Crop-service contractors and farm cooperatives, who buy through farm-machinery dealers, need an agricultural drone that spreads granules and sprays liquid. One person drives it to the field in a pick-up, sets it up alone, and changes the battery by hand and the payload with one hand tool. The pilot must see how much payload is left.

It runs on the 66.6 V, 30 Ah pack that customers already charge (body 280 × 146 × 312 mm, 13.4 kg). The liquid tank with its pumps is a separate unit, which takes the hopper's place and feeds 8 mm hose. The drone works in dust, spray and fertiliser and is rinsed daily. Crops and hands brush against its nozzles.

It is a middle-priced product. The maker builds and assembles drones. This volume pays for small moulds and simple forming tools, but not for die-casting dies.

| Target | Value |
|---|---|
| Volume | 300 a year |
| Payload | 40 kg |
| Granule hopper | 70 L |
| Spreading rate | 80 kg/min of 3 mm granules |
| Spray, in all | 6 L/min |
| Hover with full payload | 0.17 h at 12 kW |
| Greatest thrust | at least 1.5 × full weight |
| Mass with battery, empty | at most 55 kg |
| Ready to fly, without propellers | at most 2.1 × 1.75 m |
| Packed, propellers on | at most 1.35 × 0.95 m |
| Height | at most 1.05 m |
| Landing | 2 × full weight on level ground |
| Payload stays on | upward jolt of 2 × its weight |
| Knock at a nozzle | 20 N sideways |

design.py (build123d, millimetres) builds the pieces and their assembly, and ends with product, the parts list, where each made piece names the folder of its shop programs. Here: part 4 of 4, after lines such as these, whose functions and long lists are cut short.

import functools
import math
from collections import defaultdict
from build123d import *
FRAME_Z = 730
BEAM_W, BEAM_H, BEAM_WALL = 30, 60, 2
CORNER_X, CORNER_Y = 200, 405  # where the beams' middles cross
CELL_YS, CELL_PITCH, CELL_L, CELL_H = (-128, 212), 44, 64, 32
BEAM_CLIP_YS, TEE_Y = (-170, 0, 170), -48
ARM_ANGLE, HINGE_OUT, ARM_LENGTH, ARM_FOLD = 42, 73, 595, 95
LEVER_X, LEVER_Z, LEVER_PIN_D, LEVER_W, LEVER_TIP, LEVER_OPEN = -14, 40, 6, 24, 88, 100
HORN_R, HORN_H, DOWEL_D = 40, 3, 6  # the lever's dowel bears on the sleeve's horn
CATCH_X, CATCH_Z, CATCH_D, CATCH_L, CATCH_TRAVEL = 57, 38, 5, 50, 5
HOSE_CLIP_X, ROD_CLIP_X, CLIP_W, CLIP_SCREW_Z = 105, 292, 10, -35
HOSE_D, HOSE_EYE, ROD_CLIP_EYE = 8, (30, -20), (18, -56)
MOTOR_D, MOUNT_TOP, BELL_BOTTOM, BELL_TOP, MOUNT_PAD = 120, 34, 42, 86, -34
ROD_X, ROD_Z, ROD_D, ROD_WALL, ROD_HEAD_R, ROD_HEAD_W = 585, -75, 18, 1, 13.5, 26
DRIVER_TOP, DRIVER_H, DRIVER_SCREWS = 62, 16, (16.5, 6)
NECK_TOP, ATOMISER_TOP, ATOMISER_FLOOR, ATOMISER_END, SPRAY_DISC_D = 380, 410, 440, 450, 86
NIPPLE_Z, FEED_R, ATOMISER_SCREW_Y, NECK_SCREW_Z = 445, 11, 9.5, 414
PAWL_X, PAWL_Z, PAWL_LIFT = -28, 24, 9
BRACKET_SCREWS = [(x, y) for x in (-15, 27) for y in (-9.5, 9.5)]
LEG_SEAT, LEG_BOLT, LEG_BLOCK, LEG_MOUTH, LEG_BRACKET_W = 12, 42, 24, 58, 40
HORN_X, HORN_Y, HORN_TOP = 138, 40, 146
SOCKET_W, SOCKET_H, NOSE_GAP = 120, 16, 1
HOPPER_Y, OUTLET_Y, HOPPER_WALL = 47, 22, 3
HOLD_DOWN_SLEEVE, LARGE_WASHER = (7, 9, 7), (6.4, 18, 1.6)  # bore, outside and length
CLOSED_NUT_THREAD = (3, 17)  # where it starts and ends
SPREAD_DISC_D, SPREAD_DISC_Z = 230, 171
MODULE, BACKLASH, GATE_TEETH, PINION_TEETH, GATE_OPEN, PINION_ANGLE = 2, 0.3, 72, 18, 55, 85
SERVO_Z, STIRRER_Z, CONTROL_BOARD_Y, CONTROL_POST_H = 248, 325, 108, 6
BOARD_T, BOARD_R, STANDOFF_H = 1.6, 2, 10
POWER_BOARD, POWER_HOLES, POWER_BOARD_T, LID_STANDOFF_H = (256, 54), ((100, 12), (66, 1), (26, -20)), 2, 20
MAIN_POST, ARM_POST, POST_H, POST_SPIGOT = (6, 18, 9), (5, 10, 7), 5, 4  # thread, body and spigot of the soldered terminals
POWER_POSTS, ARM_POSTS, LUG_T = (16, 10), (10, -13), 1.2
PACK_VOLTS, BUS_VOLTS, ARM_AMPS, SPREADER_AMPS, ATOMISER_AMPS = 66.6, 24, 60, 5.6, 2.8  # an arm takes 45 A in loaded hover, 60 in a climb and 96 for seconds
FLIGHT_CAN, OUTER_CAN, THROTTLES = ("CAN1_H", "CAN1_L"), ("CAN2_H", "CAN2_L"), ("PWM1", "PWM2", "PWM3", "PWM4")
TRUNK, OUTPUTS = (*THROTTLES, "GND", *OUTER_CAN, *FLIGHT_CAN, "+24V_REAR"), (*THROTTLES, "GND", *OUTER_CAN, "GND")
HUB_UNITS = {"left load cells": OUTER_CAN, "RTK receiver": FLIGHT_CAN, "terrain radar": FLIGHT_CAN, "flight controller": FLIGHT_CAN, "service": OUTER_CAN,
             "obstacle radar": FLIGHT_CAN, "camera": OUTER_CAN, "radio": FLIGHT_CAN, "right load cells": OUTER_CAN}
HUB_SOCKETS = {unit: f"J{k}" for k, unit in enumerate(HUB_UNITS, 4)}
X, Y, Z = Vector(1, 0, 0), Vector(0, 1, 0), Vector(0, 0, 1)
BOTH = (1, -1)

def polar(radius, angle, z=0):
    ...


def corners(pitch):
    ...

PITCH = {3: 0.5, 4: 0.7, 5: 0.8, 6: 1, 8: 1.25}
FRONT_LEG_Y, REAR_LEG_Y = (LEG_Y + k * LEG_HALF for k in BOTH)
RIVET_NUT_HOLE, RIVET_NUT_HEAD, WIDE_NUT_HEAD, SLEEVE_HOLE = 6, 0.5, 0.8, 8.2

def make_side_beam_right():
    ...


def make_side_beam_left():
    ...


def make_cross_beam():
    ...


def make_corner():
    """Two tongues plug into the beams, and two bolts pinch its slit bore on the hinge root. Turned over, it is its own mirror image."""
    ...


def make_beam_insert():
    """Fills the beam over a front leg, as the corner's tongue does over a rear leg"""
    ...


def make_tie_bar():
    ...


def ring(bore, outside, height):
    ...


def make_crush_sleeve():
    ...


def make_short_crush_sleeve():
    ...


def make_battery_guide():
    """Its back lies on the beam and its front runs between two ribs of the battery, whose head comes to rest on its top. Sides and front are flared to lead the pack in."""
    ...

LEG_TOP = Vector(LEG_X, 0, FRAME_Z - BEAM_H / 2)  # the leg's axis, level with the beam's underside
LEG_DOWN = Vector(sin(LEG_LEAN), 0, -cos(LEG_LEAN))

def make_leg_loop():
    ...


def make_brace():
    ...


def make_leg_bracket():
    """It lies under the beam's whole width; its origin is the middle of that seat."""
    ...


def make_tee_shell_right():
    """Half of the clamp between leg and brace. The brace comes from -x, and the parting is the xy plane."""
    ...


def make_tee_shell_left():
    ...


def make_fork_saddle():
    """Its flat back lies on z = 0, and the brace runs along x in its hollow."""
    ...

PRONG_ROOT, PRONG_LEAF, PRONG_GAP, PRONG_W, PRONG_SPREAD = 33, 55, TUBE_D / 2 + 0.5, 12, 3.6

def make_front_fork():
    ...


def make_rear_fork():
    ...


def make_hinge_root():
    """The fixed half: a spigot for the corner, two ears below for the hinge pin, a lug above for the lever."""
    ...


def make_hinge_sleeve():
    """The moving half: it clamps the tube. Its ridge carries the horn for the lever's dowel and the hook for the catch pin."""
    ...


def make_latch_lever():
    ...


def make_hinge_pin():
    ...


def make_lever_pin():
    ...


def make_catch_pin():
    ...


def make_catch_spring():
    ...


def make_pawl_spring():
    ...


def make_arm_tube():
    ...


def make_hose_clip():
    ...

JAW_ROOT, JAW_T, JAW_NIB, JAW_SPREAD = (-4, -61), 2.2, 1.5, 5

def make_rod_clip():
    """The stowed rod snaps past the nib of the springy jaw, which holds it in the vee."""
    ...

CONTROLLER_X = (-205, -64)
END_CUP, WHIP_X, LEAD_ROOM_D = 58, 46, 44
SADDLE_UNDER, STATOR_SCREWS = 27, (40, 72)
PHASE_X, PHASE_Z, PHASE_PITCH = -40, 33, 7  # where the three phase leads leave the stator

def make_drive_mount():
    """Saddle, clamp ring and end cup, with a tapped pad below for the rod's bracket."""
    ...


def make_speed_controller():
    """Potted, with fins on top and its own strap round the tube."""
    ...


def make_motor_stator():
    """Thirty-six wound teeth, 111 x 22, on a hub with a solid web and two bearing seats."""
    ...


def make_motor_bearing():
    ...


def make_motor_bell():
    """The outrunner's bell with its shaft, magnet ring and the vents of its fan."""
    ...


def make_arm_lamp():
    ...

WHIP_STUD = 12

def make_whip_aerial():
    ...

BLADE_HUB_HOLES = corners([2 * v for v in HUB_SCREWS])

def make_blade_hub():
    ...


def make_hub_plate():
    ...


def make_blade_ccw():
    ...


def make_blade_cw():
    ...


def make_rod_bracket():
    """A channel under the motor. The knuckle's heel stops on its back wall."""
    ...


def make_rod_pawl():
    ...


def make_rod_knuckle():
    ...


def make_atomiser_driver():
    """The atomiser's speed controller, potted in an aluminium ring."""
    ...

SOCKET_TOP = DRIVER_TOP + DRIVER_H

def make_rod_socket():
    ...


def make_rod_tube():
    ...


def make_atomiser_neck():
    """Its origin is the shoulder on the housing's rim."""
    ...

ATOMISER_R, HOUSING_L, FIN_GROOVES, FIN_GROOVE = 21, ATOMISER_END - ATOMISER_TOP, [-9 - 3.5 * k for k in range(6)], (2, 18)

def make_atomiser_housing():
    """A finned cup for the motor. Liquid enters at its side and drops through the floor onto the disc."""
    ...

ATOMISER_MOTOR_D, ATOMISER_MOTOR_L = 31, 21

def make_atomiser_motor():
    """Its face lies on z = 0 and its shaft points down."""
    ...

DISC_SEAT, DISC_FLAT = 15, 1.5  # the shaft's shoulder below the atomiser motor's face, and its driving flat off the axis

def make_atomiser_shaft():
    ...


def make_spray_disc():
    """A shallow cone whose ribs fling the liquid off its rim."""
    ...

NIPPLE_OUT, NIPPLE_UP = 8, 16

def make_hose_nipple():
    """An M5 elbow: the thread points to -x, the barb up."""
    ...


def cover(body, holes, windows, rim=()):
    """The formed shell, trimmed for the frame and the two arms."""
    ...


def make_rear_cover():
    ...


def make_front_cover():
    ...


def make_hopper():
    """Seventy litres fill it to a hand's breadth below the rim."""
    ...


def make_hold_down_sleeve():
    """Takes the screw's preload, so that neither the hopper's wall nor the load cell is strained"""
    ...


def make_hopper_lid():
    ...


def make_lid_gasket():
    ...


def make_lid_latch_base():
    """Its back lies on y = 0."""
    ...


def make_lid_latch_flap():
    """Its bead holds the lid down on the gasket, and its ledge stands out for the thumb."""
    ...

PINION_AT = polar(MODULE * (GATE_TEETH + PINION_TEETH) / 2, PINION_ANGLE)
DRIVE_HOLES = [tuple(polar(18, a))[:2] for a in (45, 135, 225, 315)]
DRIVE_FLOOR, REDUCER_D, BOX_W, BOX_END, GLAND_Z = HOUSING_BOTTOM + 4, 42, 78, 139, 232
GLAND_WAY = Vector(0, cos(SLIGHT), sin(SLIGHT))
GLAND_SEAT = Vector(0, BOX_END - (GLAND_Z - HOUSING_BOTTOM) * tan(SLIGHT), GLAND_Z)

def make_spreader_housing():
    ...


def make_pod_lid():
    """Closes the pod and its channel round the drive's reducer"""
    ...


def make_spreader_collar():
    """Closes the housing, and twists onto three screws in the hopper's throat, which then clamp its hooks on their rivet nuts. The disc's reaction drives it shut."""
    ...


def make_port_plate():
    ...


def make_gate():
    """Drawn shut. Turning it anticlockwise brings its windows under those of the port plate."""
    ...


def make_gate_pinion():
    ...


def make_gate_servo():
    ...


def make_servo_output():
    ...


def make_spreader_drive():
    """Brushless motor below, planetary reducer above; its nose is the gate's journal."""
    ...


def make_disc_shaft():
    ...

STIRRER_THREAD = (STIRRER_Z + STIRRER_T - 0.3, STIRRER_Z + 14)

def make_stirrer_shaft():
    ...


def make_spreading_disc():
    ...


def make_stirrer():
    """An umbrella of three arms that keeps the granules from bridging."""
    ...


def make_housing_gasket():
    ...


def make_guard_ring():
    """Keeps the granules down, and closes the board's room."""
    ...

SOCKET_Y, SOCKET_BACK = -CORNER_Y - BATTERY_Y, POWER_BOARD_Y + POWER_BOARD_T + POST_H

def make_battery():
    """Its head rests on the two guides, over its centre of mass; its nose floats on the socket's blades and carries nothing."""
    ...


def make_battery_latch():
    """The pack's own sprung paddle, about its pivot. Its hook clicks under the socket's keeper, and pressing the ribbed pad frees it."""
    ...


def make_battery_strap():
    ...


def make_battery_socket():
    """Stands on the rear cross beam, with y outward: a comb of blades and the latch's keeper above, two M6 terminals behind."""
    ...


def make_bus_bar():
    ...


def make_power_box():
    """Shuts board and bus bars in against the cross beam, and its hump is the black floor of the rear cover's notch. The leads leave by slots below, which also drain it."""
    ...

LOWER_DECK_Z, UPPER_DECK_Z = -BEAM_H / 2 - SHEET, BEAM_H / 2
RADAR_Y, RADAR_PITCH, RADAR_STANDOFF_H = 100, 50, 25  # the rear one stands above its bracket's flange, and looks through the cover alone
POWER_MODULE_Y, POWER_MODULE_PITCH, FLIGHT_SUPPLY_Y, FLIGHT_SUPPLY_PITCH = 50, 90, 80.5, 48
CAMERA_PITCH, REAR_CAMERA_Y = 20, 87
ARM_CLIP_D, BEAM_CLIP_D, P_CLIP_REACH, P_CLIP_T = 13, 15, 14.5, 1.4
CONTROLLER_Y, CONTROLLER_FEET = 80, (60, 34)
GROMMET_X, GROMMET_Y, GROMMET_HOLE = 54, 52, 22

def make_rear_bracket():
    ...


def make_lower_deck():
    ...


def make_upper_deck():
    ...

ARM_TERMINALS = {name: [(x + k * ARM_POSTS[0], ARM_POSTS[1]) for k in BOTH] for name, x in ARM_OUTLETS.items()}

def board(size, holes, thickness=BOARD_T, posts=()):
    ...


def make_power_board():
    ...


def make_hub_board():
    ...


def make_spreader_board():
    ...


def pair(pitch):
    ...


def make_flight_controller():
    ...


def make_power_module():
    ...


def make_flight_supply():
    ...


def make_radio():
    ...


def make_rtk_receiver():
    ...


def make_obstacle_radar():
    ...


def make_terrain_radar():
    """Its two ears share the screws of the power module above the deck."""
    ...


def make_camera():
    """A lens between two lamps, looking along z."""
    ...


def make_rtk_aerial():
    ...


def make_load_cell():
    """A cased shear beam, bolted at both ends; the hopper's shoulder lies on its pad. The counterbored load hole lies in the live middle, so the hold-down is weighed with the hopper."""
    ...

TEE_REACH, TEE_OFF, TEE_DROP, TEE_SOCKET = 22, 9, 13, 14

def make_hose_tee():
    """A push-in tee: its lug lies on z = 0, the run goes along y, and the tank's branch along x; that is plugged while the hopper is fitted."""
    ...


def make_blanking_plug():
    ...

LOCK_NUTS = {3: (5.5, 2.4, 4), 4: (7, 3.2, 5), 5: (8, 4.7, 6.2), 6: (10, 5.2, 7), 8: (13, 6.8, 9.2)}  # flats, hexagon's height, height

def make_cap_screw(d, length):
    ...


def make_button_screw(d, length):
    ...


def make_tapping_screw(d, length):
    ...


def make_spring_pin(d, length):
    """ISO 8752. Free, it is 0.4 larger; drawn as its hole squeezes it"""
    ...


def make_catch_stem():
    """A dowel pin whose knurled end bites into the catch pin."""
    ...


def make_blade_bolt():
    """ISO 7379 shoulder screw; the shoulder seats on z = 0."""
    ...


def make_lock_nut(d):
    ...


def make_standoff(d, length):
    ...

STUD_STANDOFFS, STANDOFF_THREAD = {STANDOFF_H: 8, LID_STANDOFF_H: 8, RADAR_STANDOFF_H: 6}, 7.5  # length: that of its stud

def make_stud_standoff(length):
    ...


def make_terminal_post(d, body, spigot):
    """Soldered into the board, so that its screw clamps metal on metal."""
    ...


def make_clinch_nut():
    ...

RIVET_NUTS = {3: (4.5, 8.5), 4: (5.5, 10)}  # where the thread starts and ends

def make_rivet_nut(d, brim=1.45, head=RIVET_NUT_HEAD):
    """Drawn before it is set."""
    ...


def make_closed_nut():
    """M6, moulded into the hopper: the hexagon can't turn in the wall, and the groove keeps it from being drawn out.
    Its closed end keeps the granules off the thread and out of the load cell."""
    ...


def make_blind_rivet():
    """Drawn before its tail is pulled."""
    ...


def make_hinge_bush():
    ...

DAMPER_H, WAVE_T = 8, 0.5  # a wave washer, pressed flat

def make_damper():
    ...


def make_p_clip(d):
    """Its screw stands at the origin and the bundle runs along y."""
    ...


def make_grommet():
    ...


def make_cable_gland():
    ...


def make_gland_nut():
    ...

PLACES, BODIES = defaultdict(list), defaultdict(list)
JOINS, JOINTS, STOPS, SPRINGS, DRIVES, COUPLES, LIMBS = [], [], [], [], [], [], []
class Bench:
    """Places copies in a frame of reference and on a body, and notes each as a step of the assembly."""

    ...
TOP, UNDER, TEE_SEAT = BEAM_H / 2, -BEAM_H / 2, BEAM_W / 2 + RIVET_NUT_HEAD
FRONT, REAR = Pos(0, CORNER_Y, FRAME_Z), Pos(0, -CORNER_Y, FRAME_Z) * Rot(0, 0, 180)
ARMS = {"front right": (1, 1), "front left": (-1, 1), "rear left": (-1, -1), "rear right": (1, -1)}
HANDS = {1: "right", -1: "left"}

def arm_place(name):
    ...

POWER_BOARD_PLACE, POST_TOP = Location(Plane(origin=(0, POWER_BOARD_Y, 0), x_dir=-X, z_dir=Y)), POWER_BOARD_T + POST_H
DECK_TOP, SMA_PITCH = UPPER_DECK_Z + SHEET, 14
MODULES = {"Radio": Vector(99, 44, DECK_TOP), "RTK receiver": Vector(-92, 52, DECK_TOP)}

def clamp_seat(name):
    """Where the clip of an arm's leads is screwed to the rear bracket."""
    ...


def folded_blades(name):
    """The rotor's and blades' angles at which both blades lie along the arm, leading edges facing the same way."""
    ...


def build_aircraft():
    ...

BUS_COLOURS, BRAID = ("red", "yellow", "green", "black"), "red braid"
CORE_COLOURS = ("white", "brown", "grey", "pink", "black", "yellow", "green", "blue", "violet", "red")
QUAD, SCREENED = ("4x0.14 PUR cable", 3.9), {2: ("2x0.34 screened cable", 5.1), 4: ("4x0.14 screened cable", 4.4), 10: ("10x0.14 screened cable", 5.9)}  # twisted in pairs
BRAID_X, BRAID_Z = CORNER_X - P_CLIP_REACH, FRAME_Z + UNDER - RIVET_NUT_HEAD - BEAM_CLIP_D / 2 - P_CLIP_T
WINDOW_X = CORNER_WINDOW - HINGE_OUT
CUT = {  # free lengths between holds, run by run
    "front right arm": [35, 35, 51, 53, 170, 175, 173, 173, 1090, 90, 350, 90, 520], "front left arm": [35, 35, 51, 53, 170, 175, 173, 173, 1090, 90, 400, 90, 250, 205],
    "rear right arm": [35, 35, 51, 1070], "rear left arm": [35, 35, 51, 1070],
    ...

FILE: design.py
class Loom:
    """One harness. Places and ways are given in the frame of a bench."""

    def __init__(self, name, after):
        self.sheet = {"name": name, "after": after, "ends": {}, "holds": {}, "runs": [], "wires": [], "cables": []}
        self.lengths = iter(CUT[name])

    def socket(self, name, board, reference, **more):
        self.sheet["ends"][name] = {"board": f"{board}-1", "ref": reference, **more}

    def end(self, name, bench, on, by, at, out, row=Y, **more):
        self.sheet["ends"][name] = {"on": on, "by": by, "at": bench.point(at), "out": bench.way(out), "row": bench.way(row), **more}

    def hold(self, name, bench, at, along, **how):
        self.sheet["holds"][name] = {**how, "at": bench.point(at), "along": bench.way(along)}

    def run(self, start, *stations, cover=None):
        """Stations are ends, holds, and the points by which the fitter leads it."""
        via = [start]
        for station in stations:
            via += [next(self.lengths), station] if isinstance(via[-1], str) else [station]
        self.sheet["runs"].append({"via": via, "cover": cover} if cover else via)

    def pair(self, a, b, net, size, amps):
        self.sheet["wires"] += [["GND", f"{a}.1", f"{b}.1", f"{size} silicone black", amps], [net, f"{a}.2", f"{b}.2", f"{size} silicone red", amps]]

    def bus(self, a, b, rail, size, amps):
        for k, (net, colour) in enumerate(zip((rail, *OUTER_CAN, "GND"), BUS_COLOURS), 1):
            data = net in OUTER_CAN
            self.sheet["wires"].append([net, f"{a}.{k}", f"{b}.{k}", f"{'AWG22' if data else size} silicone {colour}", 0.05 if data else amps])

    def wires(self, a, b, nets, size, colours, amps, first=1):
        self.sheet["wires"] += [[net, f"{a}.{k}", f"{b}.{k}", f"{size} silicone {colour}", amps] for k, (net, colour) in enumerate(zip(nets, colours), first)]

    def cable(self, kind, d, a, b, **more):
        self.sheet["cables"].append({"kind": kind, "d": d, "from": a, "to": b, **more})

    def signals(self, a, b, nets, colours, first=(1, 1)):
        cores = [[net, str(k + first[0]), str(k + first[1]), colour, 0.4 if net.startswith("+") else 0.05] for k, (net, colour) in enumerate(zip(nets, colours))]
        self.cable(*SCREENED[len(nets)], a, b, cores=cores)

    def bus_cable(self, a, b, socket, can, amps):
        """A jacketed star quad: the socket's fused supply and a CAN pair lie across each other."""
        cores = [[net, str(k), str(k), colour, 0.05 if net in can else amps] for k, (net, colour) in enumerate(zip((f"+24V_{socket}", *can, "GND"), BUS_COLOURS), 1)]
        self.cable(*QUAD, a, b, cores=cores)


PAYLOAD_PLUG = (-75, 287, 540)  # an S-coded pair, which hangs before the hopper; tank and spreader share it


def arm_loom(name, number):
    """From the power board through a clip, up through the corner and along the tube. A front arm's leads first run under the side beam, with those for the front decks."""
    (i, j), frame, arm, front, board = ARMS[name], Bench(), Bench(arm_place(name)), Bench(FRONT), Bench(REAR * POWER_BOARD_PLACE)
    loom = Loom(f"{name} arm", f"@{name} arm")
    loom.end("drive", arm, f"Drive mount-{number}", "lead", (ARM_LENGTH + END_CUP - 2, 0, 6), -X)
    clip = f"P-clip {ARM_CLIP_D}-{number}"
    loom.hold("clamp", frame, (REAR * clamp_seat(name) * Pos(P_CLIP_REACH, 0, ARM_CLIP_D / 2 + P_CLIP_T)).position, -Z, by=clip, after=clip)
    for k, (at, net, colour) in enumerate(zip(ARM_TERMINALS[name], ("VBAT", "GND"), ("red", "black")), 1):
        loom.end(colour, board, f"Terminal post M5-{2 * number - 2 + k}", "ring M5", (*at, POST_TOP), -Y, Z)
        loom.run(colour, "clamp")
        loom.sheet["wires"].append([net, f"{colour}.1", f"drive.{k}", f"10 mm2 silicone {colour}", ARM_AMPS])
    loom.socket("throttle", "Power board", f"J{10 + number}", keyed="between its own arm's lugs")
    loom.run("throttle", "clamp")
    loom.signals("throttle", "drive", (THROTTLES[number - 1], *OUTER_CAN, "GND"), ("white", *BUS_COLOURS[1:]), (1, 3))
    inward = [arm.point(WINDOW_X - 8, 0, -45), arm.point(WINDOW_X, 0, -12), arm.point(WINDOW_X + 30, 0, 2), arm.point(0, 0, 0), arm.point(ARM_LENGTH / 3, 12, 0), arm.point(2 * ARM_LENGTH / 3, -12, 0), "drive"]
    if j < 0:
        loom.run("clamp", [i * 74, -466, 612], [i * 142, -476, 604], [i * 190, -430, 640], *inward, cover=BRAID)
        return loom

    for k, y in enumerate(BEAM_CLIP_YS, 1):
        clip = f"P-clip {BEAM_CLIP_D}-{k + 3 * (i < 0)}"
        loom.hold(f"clip {k}", frame, (i * BRAID_X, y, BRAID_Z), Y, by=clip, after=clip)
    beside_leg = LEG_TOP + LEG_DOWN * LEG_BOLT + LEG_DOWN.cross(-Y) * (LEG_BRACKET_W + BEAM_CLIP_D) / 2  # keeps the loop off the battery
    loom.hold("pad", frame, (i * beside_leg.X, REAR_LEG_Y, beside_leg.Z), Y, by="tape", on=f"Leg bracket-{3 - i}")
    loom.hold("fork", frame, (i * 108, -436, 628), Vector(i, 0.2, -1).normalized())
    loom.run("clamp", "fork", [i * 178, -402, 626], "pad", "clip 1", "clip 2", "clip 3", cover=BRAID)
    loom.run("clip 3", [i * 176, 270, 660], [i * 178, 340, 625], [i * 180, 380, 650], *inward, cover=BRAID)
    under = [[i * 174, 270, 690], [i * 130, 380, 686]]
    loom.socket("supply", "Power board", "J17" if i > 0 else "J18", keyed="at the two ends of the board")
    loom.run("supply", "fork", cover="twisted")
    if i > 0:
        loom.end("module", front, "Power module-1", "XT30 2", (52, POWER_MODULE_Y - 7, -22), X, keyed="pins on the module, sockets on the hub")
        loom.run("clip 3", *under, front.point(108, 36, -32), "module", cover="sleeve")
        loom.pair("supply", "module", "VAUX", "AWG22", 2)
        loom.socket("trunk", "Power board", "J15")
        loom.socket("hub", "Hub board", "J2")
        loom.run("trunk", "fork")
        loom.run("clip 3", [172, 270, 682], [122, 370, 682], front.point(98, 18, -38), front.point(66, 46, -6), *through_grommet(1, -1, -3), front.point(28, 30, 84), "hub")
        loom.signals("hub", "trunk", TRUNK, CORE_COLOURS)
    else:
        loom.end("module", front, "Flight supply-1", "JST XA 2", (-30, FLIGHT_SUPPLY_Y - 3, -24), -X)
        loom.run("clip 3", *under, front.point(-112, 40, -32), front.point(-80, 74, -23), "module", cover="sleeve")
        loom.pair("supply", "module", "VFC", "AWG22", 0.4)
        loom.socket("payload", "Power board", "J16")
        loom.end("joint", frame, "Hopper-1", "M12 power 4", PAYLOAD_PLUG, Z, X, mates="spreader.joint", after="@hopper")
        loom.hold("front pad", front, (-128, -BEAM_W / 2 - 4, UNDER + 8), X, by="tape", on="Cross beam-1")
        loom.run("payload", "fork")
        loom.run("clip 3", [-172, 270, 698], [-170, 350, 706], "front pad", [-80, 372, 690], [-75, 310, 640], "joint", cover="sleeve")
        for k, net, colour in ((1, "VLOAD", "red"), (4, "GND", "black")):
            loom.wires("payload", "joint", [net], "AWG18", [colour], SPREADER_AMPS, k)
        loom.signals("payload", "joint", OUTER_CAN, BUS_COLOURS[1:3], (2, 2))
    return loom


def motor_loom(name, number):
    """The motor's three leads lie in the mount's channel, under the stator, and are soldered to the speed controller."""
    drive, loom = Bench(arm_place(name) * Pos(ARM_LENGTH, 0, PHASE_Z)), Loom(f"{name} motor", f"Motor stator-{number}")
    loom.end("stator", drive, f"Motor stator-{number}", "lead", (PHASE_X, 0, 0), -X, pitch=PHASE_PITCH)
    loom.end("controller", drive, f"Speed controller-{number}", "solder", (CONTROLLER_X[1], 0, 0), X, pitch=PHASE_PITCH)
    loom.run("stator", "controller", cover="bonded")
    loom.wires("stator", "controller", "UVW", "10 mm2", ("red", "yellow", "black"), ARM_AMPS)
    return loom


def through_grommet(side, dx, dy):
    """From below the upper deck to above it."""
    return [Bench(FRONT).point(side * (GROMMET_X + dx), GROMMET_Y + dy, UPPER_DECK_Z + dz) for dz in (-12, 14)]


def rod_looms(name, number):
    """The atomiser's lead round the rod's pivot, its motor's leads inside the rod, and its hose."""
    (i, j), frame, arm = ARMS[name], Bench(), Bench(arm_place(name))
    pivot, side, driver = arm.at(Pos(ROD_X, 0, ROD_Z)), -i * j, f"Atomiser driver-{number}"
    lead, way = Loom(f"{name} atomiser lead", f"@{name} rod"), polar(1, -45 * side)
    lead.end("drive", arm, f"Drive mount-{number}", "lead", (ARM_LENGTH + END_CUP - 2, -side * 11, -31), X)
    lead.end("driver", pivot, driver, "M12 4", way * ATOMISER_R - Z * (DRIVER_TOP + DRIVER_H / 2), way, Z)
    lead.run("drive", pivot.point(105, -side * 30, 10), pivot.point(85, -side * 60, -50), "driver", cover="sleeve")
    lead.bus("drive", "driver", "VSPRAY", "AWG22", ATOMISER_AMPS)

    phases = Loom(f"{name} atomiser motor", f"Rod socket-{number}")
    phases.end("motor", pivot, f"Atomiser motor-{number}", "lead", (0, 0, ATOMISER_MOTOR_L - ATOMISER_FLOOR), Z)
    phases.end("driver", pivot, driver, "MR30 3", (0, 0, -SOCKET_TOP), -Z)
    phases.run("motor", "driver")
    phases.wires("motor", "driver", "UVW", "AWG22", ("red", "yellow", "black"), 3.5)

    hose = Loom(f"{name} hose", f"@{name} latch")
    ties = {"upper tie": ("Rod socket", 11, 70, 150), "middle tie": ("Rod tube", ROD_D / 2, 110, 250), "lower tie": ("Rod tube", ROD_D / 2, 90, 340)}
    hose.end("tee", frame, f"Hose tee-{1 if i > 0 else 2}", "fitting", (i * (CORNER_X + TEE_SEAT + TEE_OFF), TEE_Y + j * TEE_REACH, FRAME_Z - TEE_DROP), Y * j, Z)
    hose.end("nipple", pivot, f"Hose nipple-{number}", "fitting", (ATOMISER_R + NIPPLE_OUT, 0, NIPPLE_UP - NIPPLE_Z), Z)
    for piece, x, (y, z) in (("Hose clip", HOSE_CLIP_X, HOSE_EYE), ("Rod clip", ROD_CLIP_X, ROD_CLIP_EYE)):
        hose.hold(piece, arm, (x, side * y, z), X, by=f"{piece}-{number}")
    for tie, (piece, radius, angle, drop) in ties.items():
        hose.hold(tie, pivot, polar(radius + HOSE_D / 2 + 0.3, angle * side, -drop), -Z, tie=f"{piece}-{number}")
    hose.run("tee", [i * 255, j * 260, 712], [i * 290, j * 400, 696], "Hose clip", "Rod clip", pivot.point(-90, side * 36, 0), pivot.point(0, side * 38, -70), "upper tie", "middle tie",
             pivot.point(-6, side * 17.6, ROD_CLIP_X - ROD_X), "lower tie", "nipple")
    hose.cable("clear PU hose", HOSE_D, "tee", "nipple")
    return lead, phases, hose


def deck_looms():
    front, rear, looms = Bench(FRONT), Bench(REAR), []
    low, high, last = UNDER + 22, DECK_TOP + 8, "@upper deck"
    rising = lambda *place: [*through_grommet(*place)[::-1]]
    for unit, copy, at, out, points in (
            ("flight controller", "Flight controller-1", (0, CONTROLLER_Y - 23, high + 9), -Y, []),
            ("radio", "Radio-1", MODULES["Radio"] + (-15, -20, 8), -Y, [front.point(62, -4, 62)]),
            ("RTK receiver", "RTK receiver-1", MODULES["RTK receiver"] + (10, -20, 8), -Y, [front.point(-60, -4, 62)]),
            ("obstacle radar", "Obstacle radar-2", (33, RADAR_Y, low), X, [front.point(34, 36, 72), *rising(1, -3, 4), front.point(58, 82, 10)]),
            ("camera", "Camera-2", (38, 118, -78), -Y, [front.point(42, 32, 76), *rising(1, 3, 4), front.point(76, 92, -20), front.point(60, 96, -64)]),
            ("terrain radar", "Terrain radar-1", (-32, POWER_MODULE_Y + 16, -42), -X, [front.point(-34, 36, 72), *rising(-1, -4, 3), front.point(-80, 88, -16), front.point(-72, 82, -44)])):
        loom = Loom(unit, last)
        loom.socket("hub", "Hub board", HUB_SOCKETS[unit], keyed="labelled")
        loom.end("unit", front, copy, "JST GH 4", at, out, Z.cross(out), keyed="labelled")
        loom.run("hub", *points, "unit")
        loom.bus_cable("hub", "unit", HUB_SOCKETS[unit], HUB_UNITS[unit], 0.25)
        looms.append(loom)

    loom = Loom("24 V supply", last)
    loom.socket("hub", "Hub board", "J1")
    loom.end("module", front, "Power module-1", "lead", (52, POWER_MODULE_Y + 8, -20), X)
    loom.run("hub", front.point(53, 35, 72), *rising(1, 5, -2), front.point(72, 60, -6), "module")
    loom.pair("hub", "module", "+24V_IN", "AWG18", 5)
    looms.append(loom)

    loom = Loom("flight supply", last)
    loom.end("module", front, "Flight supply-1", "lead", (-30, FLIGHT_SUPPLY_Y + 4, -18), -X)
    loom.end("unit", front, "Flight controller-1", "JST GH 3", (-36.5, CONTROLLER_Y - 8, high + 9), -X)
    loom.run("module", front.point(-48, 76, 0), *through_grommet(-1, 2, 3), "unit", cover="twisted")
    loom.wires("module", "unit", ("+24V_FC", "VSENSE", "GND"), "AWG26", ("red", "white", "black"), 0.25)
    looms.append(loom)

    loom = Loom("outputs", last)
    loom.socket("hub", "Hub board", "J3")
    loom.end("unit", front, "Flight controller-1", "JST GH 8", (-18, CONTROLLER_Y - 23, high + 9), -Y, X)
    loom.run("hub", "unit")
    loom.wires("hub", "unit", OUTPUTS, "AWG28", CORE_COLOURS, 0.05)
    looms.append(loom)

    loom = Loom("battery link", "@rear bracket")  # the pack reports its charge, cells and temperature
    loom.socket("board", "Power board", "J21", keyed="only this socket is in reach")
    loom.end("socket", rear, "Battery socket-1", "lead", (-44, SOCKET_BACK, TOP + 5), Y, X)
    loom.run("socket", "board", cover="twisted")
    loom.wires("socket", "board", (*OUTER_CAN, "GND"), "AWG26", BUS_COLOURS[1:], 0.05, 2)
    looms.append(loom)

    for unit, reference, can, copy, at, out, points in (
            ("rear radar", "J19", FLIGHT_CAN, "Obstacle radar-1", (33, RADAR_Y, low + 14), X, [rear.point(14, 58, -20), rear.point(54, 80, -6)]),
            ("rear camera", "J20", OUTER_CAN, "Camera-1", (-45, REAR_CAMERA_Y, -40), -X, [rear.point(-14, 58, -20), rear.point(-64, 74, -20)])):
        loom = Loom(unit, "@rear bracket")
        loom.socket("board", "Power board", reference, keyed="labelled")
        loom.end("unit", rear, copy, "lead", at, out)
        loom.run("board", *points, "unit")
        loom.bus_cable("board", "unit", reference, can, 0.25)
        looms.append(loom)
    return looms


def load_cell_looms(side):
    """The rear cell hangs on the front one, whose lead rises behind the front cross beam."""
    frame, front, name, first = Bench(), Bench(FRONT), f"{'right' if side > 0 else 'left'} load cells", 2 - side
    x, socket = side * (CORNER_X + 9), HUB_SOCKETS[name]
    port = lambda cell, end: (x, CELL_YS[cell] + end * CELL_L / 2, FRAME_Z + TOP + 8)
    link = Loom(f"{name}' link", "@upper deck")
    link.end("rear", frame, f"Load cell-{first}", "lead", port(0, 1), Y, X)
    link.end("front", frame, f"Load cell-{first + 1}", "M8 4", port(1, -1), -Y, X)
    link.hold("pad", frame, (x, 0, FRAME_Z + TOP + 2.2), Y, by="tape", on=f"Side beam {HANDS[side]}-1")
    link.run("rear", "pad", "front")
    link.bus_cable("front", "rear", socket, OUTER_CAN, 0.05)
    lead = Loom(name, "@upper deck")
    lead.end("cell", frame, f"Load cell-{first + 1}", "lead", port(1, 1), Y, X)
    lead.socket("hub", "Hub board", socket, keyed="labelled")
    lead.hold("pad", front, (side * (CORNER_X - BEAM_W / 2 - 2.2), -72, 24), Y, by="tape", on=f"Side beam {HANDS[side]}-1")
    lead.run("cell", "pad", front.point(side * 160, -32, 26), front.point(side * 122, -19, 38), front.point(side * 70, -14, 60), "hub")
    lead.bus_cable("hub", "cell", socket, OUTER_CAN, 0.1)
    return link, lead


def coaxial_looms():
    """Aerials and cameras."""
    frame, front, rear, looms = Bench(), Bench(FRONT), Bench(REAR), []

    def coax(name, after, unit, port, far, *stations, pads=()):
        loom = Loom(name, after)
        loom.end("unit", front, f"{unit}-1", "SMA", MODULES[unit] + (port * SMA_PITCH, 20, 12 if unit == "Radio" else 8), Y, X, fitted_in_place=True)
        loom.end("far", *far)
        for k, (side, y) in enumerate(pads):
            loom.hold(f"pad {k + 1}", frame, (side * (CORNER_X - BEAM_W / 2 - 1.2), y, FRAME_Z - 20), -Y, by="tape", on=f"Side beam {HANDS[side]}-1")
        loom.run("unit", *stations, "far")
        loom.cable("coax", 1.8, "unit", "far")
        looms.append(loom)

    for number, k in ((1, 1), (2, -1)):
        over = [front.point(-50, 104, 62), front.point(50, 90, 72)] if k > 0 else [front.point(-112, 96, 62)]
        coax(f"RTK aerial {number}", "@upper deck", "RTK receiver", k / 2, (front, f"RTK aerial-{number}", "lead", (k * (HORN_X - 8), HORN_Y, DECK_TOP + 60), -Z), *over, front.point(k * 118, 56, 60))
    for name, number, port in (("front right", 1, 1.5), ("rear left", 3, -1.5)):
        arm = Bench(arm_place(name))
        far = (arm, f"Whip aerial-{(number + 1) // 2}", "lead", (ARM_LENGTH + WHIP_X, 0, MOUNT_PAD + WHIP_STUD), Z)
        inward = [arm.point(WINDOW_X + 25, 9, 6), arm.point(0, 10, 4), arm.point(ARM_LENGTH, 0, -8)]
        if number == 1:
            coax(f"{name} aerial", f"@{name} arm", "Radio", port, far, front.point(128, 88, 56), front.point(166, 46, 54), arm.point(WINDOW_X, 8, 42), arm.point(WINDOW_X, 8, 20), *inward)
        else:
            coax(f"{name} aerial", f"@{name} arm", "Radio", port, far, front.point(44, 110, 44), front.point(-70, 108, 50), front.point(-168, 60, 46), front.point(-168, -19, 38), front.point(-176, -45, 0),
                 "pad 1", "pad 2", [-180, -270, 694], [-174, -350, 680], arm.point(WINDOW_X - 4, 9, -30), *inward, pads=((-1, 250), (-1, -180)))
    coax("front video", "@upper deck", "Radio", -0.5, (front, "Camera-2", "lead", (41, 126, -69), Z), front.point(84, 112, 20), front.point(52, 118, -36))
    coax("rear video", "@upper deck", "Radio", 0.5, (rear, "Camera-1", "lead", (-26, REAR_CAMERA_Y - 9, -42), -Y, X), front.point(114, 96, 58), front.point(168, 56, 46), front.point(168, -19, 38), front.point(176, -45, 0),
         "pad 1", "pad 2", [180, -270, 694], [176, -350, 692], [160, -408, 684], [60, -410, 684], rear.point(-26, 32, -42), pads=((1, 250), (1, -180)))
    return looms


def spreader_looms():
    frame, spreader = Bench(), Bench(Pos(0, OUTLET_Y, 0))
    lead = Loom("spreader", "Gland nut-1")
    lead.end("joint", frame, "Hopper-1", "M12 power 4", PAYLOAD_PLUG, -Z, X, mates="front left arm.joint", after="@hopper")
    lead.socket("board", "Spreader board", "J1", fitted_in_place=True, keyed="labelled")
    lead.hold("gland", spreader, GLAND_SEAT + GLAND_WAY * 12, -GLAND_WAY, by="Cable gland-1")
    lead.run("joint", [-50, 286, 400], [-10, 250, 262], "gland", spreader.point(-4, 118, 238), spreader.point(-12, 116, 246), "board", cover="sleeve")
    lead.bus("joint", "board", "VLOAD", "AWG18", SPREADER_AMPS)

    drive = Loom("spreader drive", "Gland nut-1")
    drive.end("drive", spreader, "Spreader drive-1", "lead", (0, 25, 214), Y, X)
    drive.socket("board", "Spreader board", "J2", keyed="labelled")
    drive.run("drive", spreader.point(0, 74, 216), spreader.point(12, 100, 217), spreader.point(14, 108, 236), "board")
    drive.sheet["wires"] = [[net, f"board.{k}", f"drive.{k}", f"AWG{18 if amps > 1 else 22} silicone {colour}", amps]
                            for k, net, colour, amps in zip((1, 2, 3, 4), ("VLOAD", "SPEED", "TACHO", "GND"), ("red", "blue", "white", "black"), (SPREADER_AMPS, 0.01, 0.01, SPREADER_AMPS))]

    servo = Loom("gate servo", "Gland nut-1")
    servo.end("servo", spreader, "Gate servo-1", "lead", PINION_AT + Vector(10.1, 0, SERVO_Z - 20), X)
    servo.socket("board", "Spreader board", "J3")
    servo.run("servo", spreader.point(27, 98, 234), "board")
    servo.sheet["wires"] = [[net, f"board.{k}", f"servo.{k}", f"AWG24 silicone {colour}", amps] for k, net, colour, amps in ((1, "GATE", "orange", 0.01), (2, "+5V", "red", 0.8), (3, "GND", "brown", 0.8))]
    return lead, drive, servo


def harnesses():
    looms = [loom for number, name in enumerate(ARMS, 1) for loom in (arm_loom(name, number), motor_loom(name, number), *rod_looms(name, number))]
    looms += [*deck_looms(), *load_cell_looms(1), *load_cell_looms(-1), *coaxial_looms(), *spreader_looms()]
    return [{key: value for key, value in loom.sheet.items() if value} for loom in looms]


# ---------------------------------------------------------------- pieces

def made(name, material, finish):
    return name, {"folder": name.lower().replace(" ", "_"), "material": material, "finish": finish}


def bought(name, what, material, finish, grams, threads=(), **more):
    return name, {"bought": what, "material": material, "finish": finish, "grams": grams, **({"threads": list(threads)} if threads else {}), **more}


def thread(d, start, end, male=False, pitch=None):
    return {"male": male, "d": d, "pitch": pitch or PITCH[d], "from": list(start), "to": list(end)}


def upward(d, points, z=0, depth=8):
    return [thread(d, (x, y, z), (x, y, z + depth)) for x, y in points]


ALLOY, STRONG_ALLOY, SHEET_ALLOY, PROFILE_ALLOY = (f"aluminium {grade}" for grade in ("6061-T6", "7075-T6", "5052-H32", "6063-T6"))
STAINLESS, PIN_STEEL, HINGE_STEEL, NYLON, RUBBER = "stainless steel 304", "stainless steel 303", "stainless steel 420", "PA6-GF30", "rubber EPDM"
ANODISED, BLACK, YELLOW, WHITE, CARBON = "#1b1c1e anodised", "black plastic", "#f2d012 plastic", "#eceae6 plastic", "#26282c plastic"
DRIVE = "brushless outrunner motor 11122, 60 KV, 18S, 3 kW"
DRIVE_BASE = "propulsion base for 50 mm tube, with 18S 150 A speed controller (PWM throttle, CAN telemetry), fused 4 A outlet and lamp"
ATOMISER = "sealed brushless motor 3121, 18S 180 W, 15000 rpm"
SPREADER = "sealed geared brushless motor 18S 360 W, 1100 rpm, current limit 9 A, with 19:1 planetary reducer and 6 N m slip clutch on its second end"
SERVO = "hobby servo standard 60 g, digital, waterproof, steel gears, 270 deg, 2 N m"
PACK = "smart LiPo battery 18S 66.6 V 30 Ah, with protection, thermistor, switch and latch"
FLAP_LATCH = "flap latch 72 wide with 0.8 N m torque hinge, nylon"
CAP_SCREWS = [(3, 10), (3, 25), (4, 22), (4, 35), (4, 40), (4, 45), (4, 70), (4, 80), (5, 70), (5, 75), (6, 65)]
BUTTON_SCREWS = [(3, 6), (3, 8), (3, 14), (3, 16), (4, 8), (4, 10), (4, 16), (5, 10), (5, 12), (5, 40), (5, 45), (5, 50), (6, 12)]

PIECES = dict([
    *(made(name, PROFILE_ALLOY, ANODISED) for name in ("Side beam right", "Side beam left", "Cross beam", "Rod tube")),
    *(made(name, ALLOY, ANODISED) for name in ("Corner", "Tie bar", "Leg bracket", "Rod socket", "Atomiser neck")),
    *(made(name, STRONG_ALLOY, ANODISED) for name in ("Hinge root", "Hinge sleeve", "Latch lever", "Blade hub", "Hub plate")),
    *(made(name, ALLOY, "aluminium") for name in ("Beam insert", "Crush sleeve", "Short crush sleeve", "Atomiser housing")),
    *(made(name, ALLOY, "black paint") for name in ("Leg loop", "Brace")),
    *(made(name, SHEET_ALLOY, ANODISED) for name in ("Rear bracket", "Lower deck", "Upper deck", "Guard ring")),
    made("Hinge pin", HINGE_STEEL, "stainless steel"), *(made(name, PIN_STEEL, "stainless steel") for name in ("Lever pin", "Catch pin", "Gate pinion")),
    *(made(name, STAINLESS, "stainless steel") for name in ("Catch spring", "Pawl spring", "Gate", "Port plate", "Pod lid", "Stirrer")),
    ("Hold-down sleeve", {"folder": "hold_down_sleeve", "material": STAINLESS, "finish": "stainless steel"}),
    *(made(name, NYLON, BLACK) for name in ("Battery guide", "Tee shell right", "Tee shell left", "Fork saddle", "Front fork", "Rear fork", "Hose clip", "Rod clip",
                                            "Rod bracket", "Rod pawl", "Rod knuckle", "Spray disc")),
    made("Power box", "PA12", BLACK), made("Housing gasket", RUBBER, "black rubber"),
    *(made(name, NYLON, "#303338 plastic") for name in ("Spreader housing", "Spreader collar", "Spreading disc")),
    *(made(name, "ASA", YELLOW) for name in ("Front cover", "Rear cover")),
    made("Hopper", "HDPE", WHITE), made("Hopper lid", "ASA", WHITE), made("Lid gasket", "foam", "black foam"), made("Bus bar", "copper", "zinc steel"),  # the bars are tinned
    *(made(name, "FR4", "green") for name in ("Power board", "Hub board", "Spreader board")),
    bought("Arm tube", "roll-wrapped carbon tube 50 x 46 x 622, ground to 50 h9, drilled", "carbon fibre", CARBON, 295),
    bought("Drive mount", DRIVE_BASE, "aluminium", ANODISED, 270, upward(3, [(ROD_X - ARM_LENGTH + x, y) for x, y in BRACKET_SCREWS], MOUNT_PAD) + upward(6, [(WHIP_X, 0)], MOUNT_PAD, WHIP_STUD)),
    bought("Speed controller", DRIVE_BASE, "aluminium", ANODISED, 400),
    bought("Motor stator", DRIVE, "steel", "copper", 840, upward(5, corners(STATOR_SCREWS), MOUNT_TOP, 7)),

    bought("Motor bell", DRIVE, "aluminium", ANODISED, 560, upward(4, BLADE_HUB_HOLES, BELL_TOP, -8.5)),
    bought("Motor bearing", DRIVE, "steel", "steel", 16),
    bought("Front lamp", DRIVE_BASE, "PC", "#ff4a4a plastic", 20),
    bought("Rear lamp", DRIVE_BASE, "PC", "#20e080 plastic", 20),
    *(bought(f"Blade {hand}", f"folding carbon propeller blade 48 x 17.5, {hand}", "carbon fibre", "#30353f plastic", 205) for hand in ("CCW", "CW")),
    bought("Atomiser driver", "potted brushless speed controller 18S 5 A, CAN", "aluminium", "aluminium", 38),
    bought("Atomiser motor", ATOMISER, "steel", "black paint", 65, upward(3, [(0, k * ATOMISER_SCREW_Y) for k in BOTH], 0, 6)),
    bought("Atomiser shaft", ATOMISER, "stainless steel", "stainless steel", 9, [thread(4, (0, 0, -DISC_SEAT - 3), (0, 0, -DISC_SEAT - 13), True)]),
    bought("Hose nipple", "elbow hose barb M5, for 8 x 5 hose", "stainless steel", "stainless steel", 7, [thread(5, (0, 0, 0), (-5, 0, 0), True)]),
    bought("Hose tee", "push-in tee 8 mm with mounting lug", "PBT", BLACK, 16),
    bought("Blanking plug", "blanking plug 8 mm for push-in fittings", "PBT", BLACK, 1.5),
    bought("Spreader drive", SPREADER, "steel", "black paint", 580, upward(4, DRIVE_HOLES, DRIVE_FLOOR)),
    bought("Disc shaft", SPREADER, "stainless steel", "stainless steel", 60, [thread(8, (0, 0, SPREAD_DISC_Z + 4), (0, 0, SPREAD_DISC_Z - 11), True)]),
    bought("Stirrer shaft", SPREADER, "stainless steel", "stainless steel", 75, [thread(8, *((0, 0, z) for z in STIRRER_THREAD), True)]),
    bought("Gate servo", SERVO, "pa6, glass-filled", BLACK, 58.8),
    bought("Servo output", SERVO, "steel", "steel", 1.2, [thread(3, (0, 0, 15.4), (0, 0, 10.6))]),
    bought("Lid latch base", FLAP_LATCH, "PA6", BLACK, 7),
    bought("Lid latch flap", FLAP_LATCH, "PA6", BLACK, 12),
    bought("Battery", PACK, "aluminium", "#6e6868 plastic", 13350),
    bought("Battery latch", PACK, "PC", "#6e6868 plastic", 20),
    bought("Battery strap", PACK, "TPE", "black rubber", 30),
    bought("Battery socket", "blind-mate blade socket 100 V 300 A (500 A for 30 s), two poles and signal pins, keyed, with the keeper for the battery's latch", "PBT", BLACK, 150,
           [thread(6, (k * POWER_POSTS[0], SOCKET_BACK, SOCKET_H / 2), (k * POWER_POSTS[0], SOCKET_BACK - 11, SOCKET_H / 2)) for k in BOTH]),
    *(bought(f"Terminal post M{d}", f"solder-in screw terminal M{d}, {amps} A, tinned brass", "brass", "zinc steel", grams, [thread(d, (0, 0, POST_H), (0, 0, -POST_SPIGOT))])
      for d, amps, grams in ((MAIN_POST[0], 250, 11), (ARM_POST[0], 120, 3))),
    bought("Flight controller", "agricultural flight controller, 24 V 5 W by either of two diode-joined inputs, PWM outputs, two CAN buses", "aluminium", ANODISED, 90, upward(3, corners(CONTROLLER_FEET))),
    bought("Power module", "sealed DC-DC converter 50-80 V to 24 V 5 A", "aluminium", "aluminium", 130, upward(3, pair(POWER_MODULE_PITCH))),
    bought("Flight supply", "sealed DC-DC converter 50-80 V to 24 V 1 A, with pack voltage sense", "aluminium", ANODISED, 35, upward(3, pair(FLIGHT_SUPPLY_PITCH))),
    bought("Radio", "2.4 GHz control and video link, air unit, 24 V 4 W", "aluminium", ANODISED, 70),
    bought("RTK receiver", "two-aerial RTK receiver, 24 V 2 W, CAN", "aluminium", ANODISED, 40),
    bought("RTK aerial", "helical GNSS aerial with M4 stud", "ASA", BLACK, 18, [thread(4, (0, 0, 0), (0, 0, -6), True)]),
    bought("Whip aerial", "2.4 GHz whip aerial with hollow M6 stud and lead", "TPE", BLACK, 14, [thread(6, (0, 0, 0), (0, 0, -WHIP_STUD), True)]),
    bought("Obstacle radar", "24 GHz obstacle radar, 24 V 2 W, CAN", "PC", BLACK, 70, upward(3, pair(RADAR_PITCH))),
    bought("Terrain radar", "24 GHz terrain radar, 24 V 2 W, CAN", "PC", BLACK, 75),
    bought("Camera", "FPV camera with two lamps, 24 V 6 W", "PC", BLACK, 45, upward(3, pair(CAMERA_PITCH))),
    bought("Load cell", "weighing module 50 kg, 24 V, CAN, with through load hole", "aluminium", ANODISED, 110, upward(4, [(0, k * CELL_PITCH / 2) for k in BOTH], 0, 12)),
    bought("Damper", "rubber buffer mount 8 x 8 M3, stud and tapped hole", "silicone", "black rubber", 1.5, [thread(3, (0, 0, 0), (0, 0, 5)), thread(3, (0, 0, DAMPER_H), (0, 0, DAMPER_H + 6), True)]),
    bought("Grommet", "open grommet for a 22 hole in 2 mm sheet, EPDM", "rubber EPDM", "black rubber", 1.6),
    *(bought(f"P-clip {d}", f"nylon P-clip {d} mm, 10 wide, M4, black", "pa6", BLACK, 1.4) for d in (ARM_CLIP_D, BEAM_CLIP_D)),
    bought("Hinge bush", "flanged plain bush 8 x 10 x 9.5, flange 15, stainless with PTFE lining", "stainless steel with PTFE lining", "stainless steel", 2.5),
    bought("Blade bolt", "shoulder screw 8 x 25, M6, ISO 7379, 12.9, zinc flake to ISO 10683", "alloy steel 12.9", "zinc steel", 17, [thread(6, (0, 0, -2.6), (0, 0, -11), True)]),
    bought("Spring pin 6x24", "slotted spring pin ISO 8752 6 x 24, stainless", "stainless steel", "stainless steel", 3.4),
    bought("Dowel pin 2.5x32", "dowel pin 2.5 x 32, one end knurled, hardened stainless", "stainless steel", "stainless steel", 1.2),
    bought("Blind rivet", "blind rivet 4 x 10, dome, aluminium, grip 5 to 6.5", "aluminium", "aluminium", 0.5),
    *(bought(f"Rivet nut M{d}", f"blind rivet nut M{d}, reduced head, sheet 0.5-{d - 1}, stainless", "stainless steel", "stainless steel", grams, [thread(d, *((0, 0, -z) for z in RIVET_NUTS[d]))])
      for d, grams in ((3, 0.7), (4, 1.1))),
    bought("Wide rivet nut M4", "blind rivet nut M4 for plastics, ribbed, flat head 9, wall 2-4.5, stainless", "stainless steel", "stainless steel", 1.4, [thread(4, *((0, 0, -z) for z in RIVET_NUTS[4]))]),
    bought("Closed nut M6", "insert nut M6 for rotational moulding, closed end, grooved, turned from 13 hexagon bar, stainless", "stainless steel", "stainless steel", 16.7,
           [thread(6, *((0, 0, -z) for z in CLOSED_NUT_THREAD))]),
    bought("Large washer M6", "large washer ISO7093 M6, 18 x 1.6, stainless", "stainless steel", "stainless steel", 2.8),
    *(bought(f"Stud standoff M3x{length}", f"brass spacer M3, {length} long, tapped, with a stud of {stud}", "brass", "brass", round(0.22 * length, 1),
             [thread(3, (0, 0, 0), (0, 0, -stud), True), thread(3, (0, 0, length), (0, 0, length - STANDOFF_THREAD))]) for length, stud in STUD_STANDOFFS.items()),
    bought("Standoff M4x60", "brass spacer M4, 60 long, tapped at both ends", "brass", "brass", 19, [thread(4, (0, 0, 0), (0, 0, 10)), thread(4, (0, 0, 60), (0, 0, 50))]),
    bought("Gland nut", "lock nut M12x1.5 for cable glands", "pa6", BLACK, 0.4, [thread(12, (0, 0, 0), (0, 0, 3), pitch=1.5)]),
    *((name, {"bought": size, "finish": "stainless steel"}) for name, size in (
        *((f"Cap screw M{d}x{length}", f"ISO4762 M{d}x{length}") for d, length in CAP_SCREWS),
        *((f"Button screw M{d}x{length}", f"ISO7380 M{d}x{length}") for d, length in BUTTON_SCREWS),
        *((f"Lock nut M{d}", f"ISO10511 M{d}") for d in LOCK_NUTS),
        ("Tapping screw 2.9x9.5", "TAPPING 2.9x9.5"), ("Washer M4", "ISO7089 M4"), ("Washer M5", "ISO7089 M5"), *((f"Wave washer M{d}", f"DIN137 M{d}") for d in (5, 6, 8)),
        ("Hold-down screw", "ISO7380 M6x25"), ("Clinch nut M4", "CLINCH M4"), *((f"Clinch standoff M3x{length}", f"STANDOFF M3x{length}") for length in (CONTROL_POST_H, STANDOFF_H)))),
    ("Blade washer", {"bought": "NYLON M8"}),
    ("Cable gland", {"bought": "GLAND M12", "finish": BLACK}),
])

if __name__ == "__main__":
    order = build_aircraft()

    def copies(name, shape):
        return [place * shape for place in PLACES[name]]

    assembly = Compound(children=[
        *copies("Side beam right", make_side_beam_right()),  # Side beam right
        *copies("Side beam left", make_side_beam_left()),  # Side beam left
        *copies("Cross beam", make_cross_beam()),  # Cross beam
        *copies("Rod tube", make_rod_tube()),  # Rod tube
        *copies("Corner", make_corner()),  # Corner
        *copies("Beam insert", make_beam_insert()),  # Beam insert
        *copies("Tie bar", make_tie_bar()),  # Tie bar
        *copies("Leg bracket", make_leg_bracket()),  # Leg bracket
        *copies("Rod socket", make_rod_socket()),  # Rod socket
        *copies("Atomiser neck", make_atomiser_neck()),  # Atomiser neck
        *copies("Hinge root", make_hinge_root()),  # Hinge root
        *copies("Hinge sleeve", make_hinge_sleeve()),  # Hinge sleeve
        *copies("Latch lever", make_latch_lever()),  # Latch lever
        *copies("Blade hub", make_blade_hub()),  # Blade hub
        *copies("Hub plate", make_hub_plate()),  # Hub plate
        *copies("Crush sleeve", make_crush_sleeve()),  # Crush sleeve
        *copies("Short crush sleeve", make_short_crush_sleeve()),  # Short crush sleeve
        *copies("Atomiser housing", make_atomiser_housing()),  # Atomiser housing
        *copies("Leg loop", make_leg_loop()),  # Leg loop
        *copies("Brace", make_brace()),  # Brace
        *copies("Rear bracket", make_rear_bracket()),  # Rear bracket
        *copies("Lower deck", make_lower_deck()),  # Lower deck
        *copies("Upper deck", make_upper_deck()),  # Upper deck
        *copies("Guard ring", make_guard_ring()),  # Guard ring
        *copies("Hinge pin", make_hinge_pin()),  # Hinge pin
        *copies("Lever pin", make_lever_pin()),  # Lever pin
        *copies("Catch pin", make_catch_pin()),  # Catch pin
        *copies("Catch spring", make_catch_spring()),  # Catch spring
        *copies("Pawl spring", make_pawl_spring()),  # Pawl spring
        *copies("Gate", make_gate()),  # Gate
        *copies("Port plate", make_port_plate()),  # Port plate
        *copies("Pod lid", make_pod_lid()),  # Pod lid
        *copies("Stirrer", make_stirrer()),  # Stirrer
        *copies("Battery guide", make_battery_guide()),  # Battery guide
        *copies("Tee shell right", make_tee_shell_right()),  # Tee shell right
        *copies("Tee shell left", make_tee_shell_left()),  # Tee shell left
        *copies("Fork saddle", make_fork_saddle()),  # Fork saddle
        *copies("Front fork", make_front_fork()),  # Front fork
        *copies("Rear fork", make_rear_fork()),  # Rear fork
        *copies("Hose clip", make_hose_clip()),  # Hose clip
        *copies("Rod clip", make_rod_clip()),  # Rod clip
        *copies("Rod bracket", make_rod_bracket()),  # Rod bracket
        *copies("Rod pawl", make_rod_pawl()),  # Rod pawl
        *copies("Rod knuckle", make_rod_knuckle()),  # Rod knuckle
        *copies("Spray disc", make_spray_disc()),  # Spray disc
        *copies("Gate pinion", make_gate_pinion()),  # Gate pinion
        *copies("Power box", make_power_box()),  # Power box
        *copies("Housing gasket", make_housing_gasket()),  # Housing gasket
        *copies("Spreader housing", make_spreader_housing()),  # Spreader housing
        *copies("Spreader collar", make_spreader_collar()),  # Spreader collar
        *copies("Spreading disc", make_spreading_disc()),  # Spreading disc
        *copies("Front cover", make_front_cover()),  # Front cover
        *copies("Rear cover", make_rear_cover()),  # Rear cover
        *copies("Hopper", make_hopper()),  # Hopper
        *copies("Hopper lid", make_hopper_lid()),  # Hopper lid
        *copies("Lid gasket", make_lid_gasket()),  # Lid gasket
        *copies("Bus bar", make_bus_bar()),  # Bus bar
        *copies("Power board", make_power_board()),  # Power board
        *copies("Hub board", make_hub_board()),  # Hub board
        *copies("Spreader board", make_spreader_board()),  # Spreader board
        *copies("Arm tube", make_arm_tube()),  # Arm tube
        *copies("Drive mount", make_drive_mount()),  # Drive mount
        *copies("Speed controller", make_speed_controller()),  # Speed controller
        *copies("Motor stator", make_motor_stator()),  # Motor stator
        *copies("Motor bell", make_motor_bell()),  # Motor bell
        *copies("Motor bearing", make_motor_bearing()),  # Motor bearing
        *copies("Front lamp", make_arm_lamp()),  # Front lamp
        *copies("Rear lamp", make_arm_lamp()),  # Rear lamp
        *copies("Blade CCW", make_blade_ccw()),  # Blade CCW
        *copies("Blade CW", make_blade_cw()),  # Blade CW
        *copies("Atomiser driver", make_atomiser_driver()),  # Atomiser driver
        *copies("Atomiser motor", make_atomiser_motor()),  # Atomiser motor
        *copies("Atomiser shaft", make_atomiser_shaft()),  # Atomiser shaft
        *copies("Hose nipple", make_hose_nipple()),  # Hose nipple
        *copies("Hose tee", make_hose_tee()),  # Hose tee
        *copies("Blanking plug", make_blanking_plug()),  # Blanking plug
        *copies("Spreader drive", make_spreader_drive()),  # Spreader drive
        *copies("Disc shaft", make_disc_shaft()),  # Disc shaft
        *copies("Stirrer shaft", make_stirrer_shaft()),  # Stirrer shaft
        *copies("Gate servo", make_gate_servo()),  # Gate servo
        *copies("Servo output", make_servo_output()),  # Servo output
        *copies("Lid latch base", make_lid_latch_base()),  # Lid latch base
        *copies("Lid latch flap", make_lid_latch_flap()),  # Lid latch flap
        *copies("Battery", make_battery()),  # Battery
        *copies("Battery latch", make_battery_latch()),  # Battery latch
        *copies("Battery strap", make_battery_strap()),  # Battery strap
        *copies("Battery socket", make_battery_socket()),  # Battery socket
        *copies("Terminal post M6", make_terminal_post(*MAIN_POST)),  # Terminal post M6
        *copies("Terminal post M5", make_terminal_post(*ARM_POST)),  # Terminal post M5
        *copies("Flight controller", make_flight_controller()),  # Flight controller
        *copies("Power module", make_power_module()),  # Power module
        *copies("Flight supply", make_flight_supply()),  # Flight supply
        *copies("Radio", make_radio()),  # Radio
        *copies("RTK receiver", make_rtk_receiver()),  # RTK receiver
        *copies("RTK aerial", make_rtk_aerial()),  # RTK aerial
        *copies("Whip aerial", make_whip_aerial()),  # Whip aerial
        *copies("Obstacle radar", make_obstacle_radar()),  # Obstacle radar
        *copies("Terrain radar", make_terrain_radar()),  # Terrain radar
        *copies("Camera", make_camera()),  # Camera
        *copies("Load cell", make_load_cell()),  # Load cell
        *copies("Hold-down screw", make_button_screw(6, 25)),  # Hold-down screw
        *copies("Large washer M6", ring(*LARGE_WASHER)),  # Large washer M6
        *copies("Hold-down sleeve", make_hold_down_sleeve()),  # Hold-down sleeve
        *copies("Closed nut M6", make_closed_nut()),  # Closed nut M6
        *copies("Damper", make_damper()),  # Damper
        *copies("Grommet", make_grommet()),  # Grommet
        *copies("P-clip 13", make_p_clip(ARM_CLIP_D)),  # P-clip 13
        *copies("P-clip 15", make_p_clip(BEAM_CLIP_D)),  # P-clip 15
        *copies("Hinge bush", make_hinge_bush()),  # Hinge bush
        *copies("Blade bolt", make_blade_bolt()),  # Blade bolt
        *copies("Dowel pin 2.5x32", make_catch_stem()),  # Dowel pin 2.5x32
        *copies("Spring pin 6x24", make_spring_pin(DOWEL_D, LEVER_W)),  # Spring pin 6x24
        *copies("Blind rivet", make_blind_rivet()),  # Blind rivet
        *copies("Rivet nut M3", make_rivet_nut(3)),  # Rivet nut M3
        *copies("Rivet nut M4", make_rivet_nut(4)),  # Rivet nut M4
        *copies("Wide rivet nut M4", make_rivet_nut(4, 2.5, WIDE_NUT_HEAD)),  # Wide rivet nut M4
        *copies("Stud standoff M3x10", make_stud_standoff(STANDOFF_H)),  # Stud standoff M3x10
        *copies("Stud standoff M3x20", make_stud_standoff(LID_STANDOFF_H)),  # Stud standoff M3x20
        *copies("Stud standoff M3x25", make_stud_standoff(RADAR_STANDOFF_H)),  # Stud standoff M3x25
        *copies("Standoff M4x60", make_standoff(4, 60)),  # Standoff M4x60
        *copies("Gland nut", make_gland_nut()),  # Gland nut
        *copies("Cap screw M3x10", make_cap_screw(3, 10)),  # Cap screw M3x10
        *copies("Cap screw M3x25", make_cap_screw(3, 25)),  # Cap screw M3x25
        *copies("Cap screw M4x22", make_cap_screw(4, 22)),  # Cap screw M4x22
        *copies("Cap screw M4x35", make_cap_screw(4, 35)),  # Cap screw M4x35
        *copies("Cap screw M4x40", make_cap_screw(4, 40)),  # Cap screw M4x40
        *copies("Cap screw M4x45", make_cap_screw(4, 45)),  # Cap screw M4x45
        *copies("Cap screw M4x70", make_cap_screw(4, 70)),  # Cap screw M4x70
        *copies("Cap screw M4x80", make_cap_screw(4, 80)),  # Cap screw M4x80
        *copies("Cap screw M5x70", make_cap_screw(5, 70)),  # Cap screw M5x70
        *copies("Cap screw M5x75", make_cap_screw(5, 75)),  # Cap screw M5x75
        *copies("Cap screw M6x65", make_cap_screw(6, 65)),  # Cap screw M6x65
        *copies("Button screw M3x6", make_button_screw(3, 6)),  # Button screw M3x6
        *copies("Button screw M3x8", make_button_screw(3, 8)),  # Button screw M3x8
        *copies("Button screw M3x14", make_button_screw(3, 14)),  # Button screw M3x14
        *copies("Button screw M3x16", make_button_screw(3, 16)),  # Button screw M3x16
        *copies("Button screw M4x8", make_button_screw(4, 8)),  # Button screw M4x8
        *copies("Button screw M4x10", make_button_screw(4, 10)),  # Button screw M4x10
        *copies("Button screw M4x16", make_button_screw(4, 16)),  # Button screw M4x16
        *copies("Button screw M5x10", make_button_screw(5, 10)),  # Button screw M5x10
        *copies("Button screw M5x12", make_button_screw(5, 12)),  # Button screw M5x12
        *copies("Button screw M5x40", make_button_screw(5, 40)),  # Button screw M5x40
        *copies("Button screw M5x45", make_button_screw(5, 45)),  # Button screw M5x45
        *copies("Button screw M5x50", make_button_screw(5, 50)),  # Button screw M5x50
        *copies("Button screw M6x12", make_button_screw(6, 12)),  # Button screw M6x12
        *copies("Lock nut M3", make_lock_nut(3)),  # Lock nut M3
        *copies("Lock nut M4", make_lock_nut(4)),  # Lock nut M4
        *copies("Lock nut M5", make_lock_nut(5)),  # Lock nut M5
        *copies("Lock nut M6", make_lock_nut(6)),  # Lock nut M6
        *copies("Lock nut M8", make_lock_nut(8)),  # Lock nut M8
        *copies("Tapping screw 2.9x9.5", make_tapping_screw(2.9, 9.5)),  # Tapping screw 2.9x9.5
        *copies("Washer M4", ring(4.3, 9, 0.8)),  # Washer M4
        *copies("Washer M5", ring(5.3, 10, 1)),  # Washer M5
        *copies("Wave washer M5", ring(5.3, 10, WAVE_T)),  # Wave washer M5
        *copies("Wave washer M6", ring(6.4, 12, WAVE_T)),  # Wave washer M6
        *copies("Wave washer M8", ring(8.4, 16, WAVE_T)),  # Wave washer M8
        *copies("Clinch nut M4", make_clinch_nut()),  # Clinch nut M4
        *copies("Clinch standoff M3x6", ring(3, 4.2, CONTROL_POST_H)),  # Clinch standoff M3x6
        *copies("Clinch standoff M3x10", ring(3, 4.2, STANDOFF_H)),  # Clinch standoff M3x10
        *copies("Blade washer", ring(8.4, 16, 1.6)),  # Blade washer
        *copies("Cable gland", make_cable_gland()),  # Cable gland
    ])

    rotors = {f"{name} rotor": i * j for name, (i, j) in ARMS.items()}
    spinning = lambda turns: {**{rotor: 360 * turns * way for rotor, way in rotors.items()}, "disc": 180 * turns, **{f"{name} atomiser": 360 * turns for name in ARMS}}
    parked = {**spinning(3), **{rotor: spinning(3)[rotor] + folded_blades(name)[rotor] for name, rotor in zip(ARMS, rotors)}}
    each = lambda part, value: {f"{name} {part}": value for name in ARMS}
    limbs = lambda kind, value: {limb["name"]: value for limb in LIMBS if limb["name"].endswith(kind)}
    depth = lambda joint: 0 if joint["on"] == "frame" else 1 + depth(next(other for other in JOINTS if other["moves"] == joint["on"]))

    product = {
        "name": "Forty-litre agricultural quadcopter with granule spreader",
        "yearly": 300,
        "pieces": PIECES,
        "bodies": dict(BODIES),
        "joins": JOINS,
        "joints": sorted(JOINTS, key=depth),
        "limbs": LIMBS,
        "stops": STOPS,
        "springs": SPRINGS,
        "couples": COUPLES,
        "drives": DRIVES,
        "tools": [{"on": "Hopper-1", "at": [0, HOPPER_Y, 600], "payload_kg": 40}],
        "balances": True,
        "carries": [{"on": ["Hopper-1"], "newtons": 400}],
        "harnesses": harnesses(),
        "order": order,
        "show": [
            {"move": {**spinning(0.5), "gate": GATE_OPEN}, "seconds": 0.8},
            {"move": spinning(2.5), "seconds": 2, "steady": True},
            {"move": {**parked, "gate": 0}, "seconds": 0.8},
            {"move": {**each("pawl", PAWL_LIFT), **each("catch", CATCH_TRAVEL), **limbs("jaw", JAW_SPREAD)}, "seconds": 0.2},
            {"move": {**each("blade 1", 90), **each("blade 2", -90), **each("rod", 90), **each("latch", LEVER_OPEN)}, "seconds": 0.8},
            {"move": {**each("arm", 80), **each("pawl", 0), **limbs("jaw", 0), **limbs("leaf", PRONG_SPREAD)}, "seconds": 0.8},
            {"move": each("arm", ARM_FOLD), "seconds": 0.3},
            {"move": limbs("leaf", 0), "seconds": 0.1},
        ],
        "spec": {"size": [None, None, 930], "grams": 48400, "volts": PACK_VOLTS, "watts": 12000, "run_hours": 0.17,
                 "loads": [{"on": "Drive mount-1", "newtons": 360, "way": [0, 0, 1]}]},  # one rotor's full thrust
    }
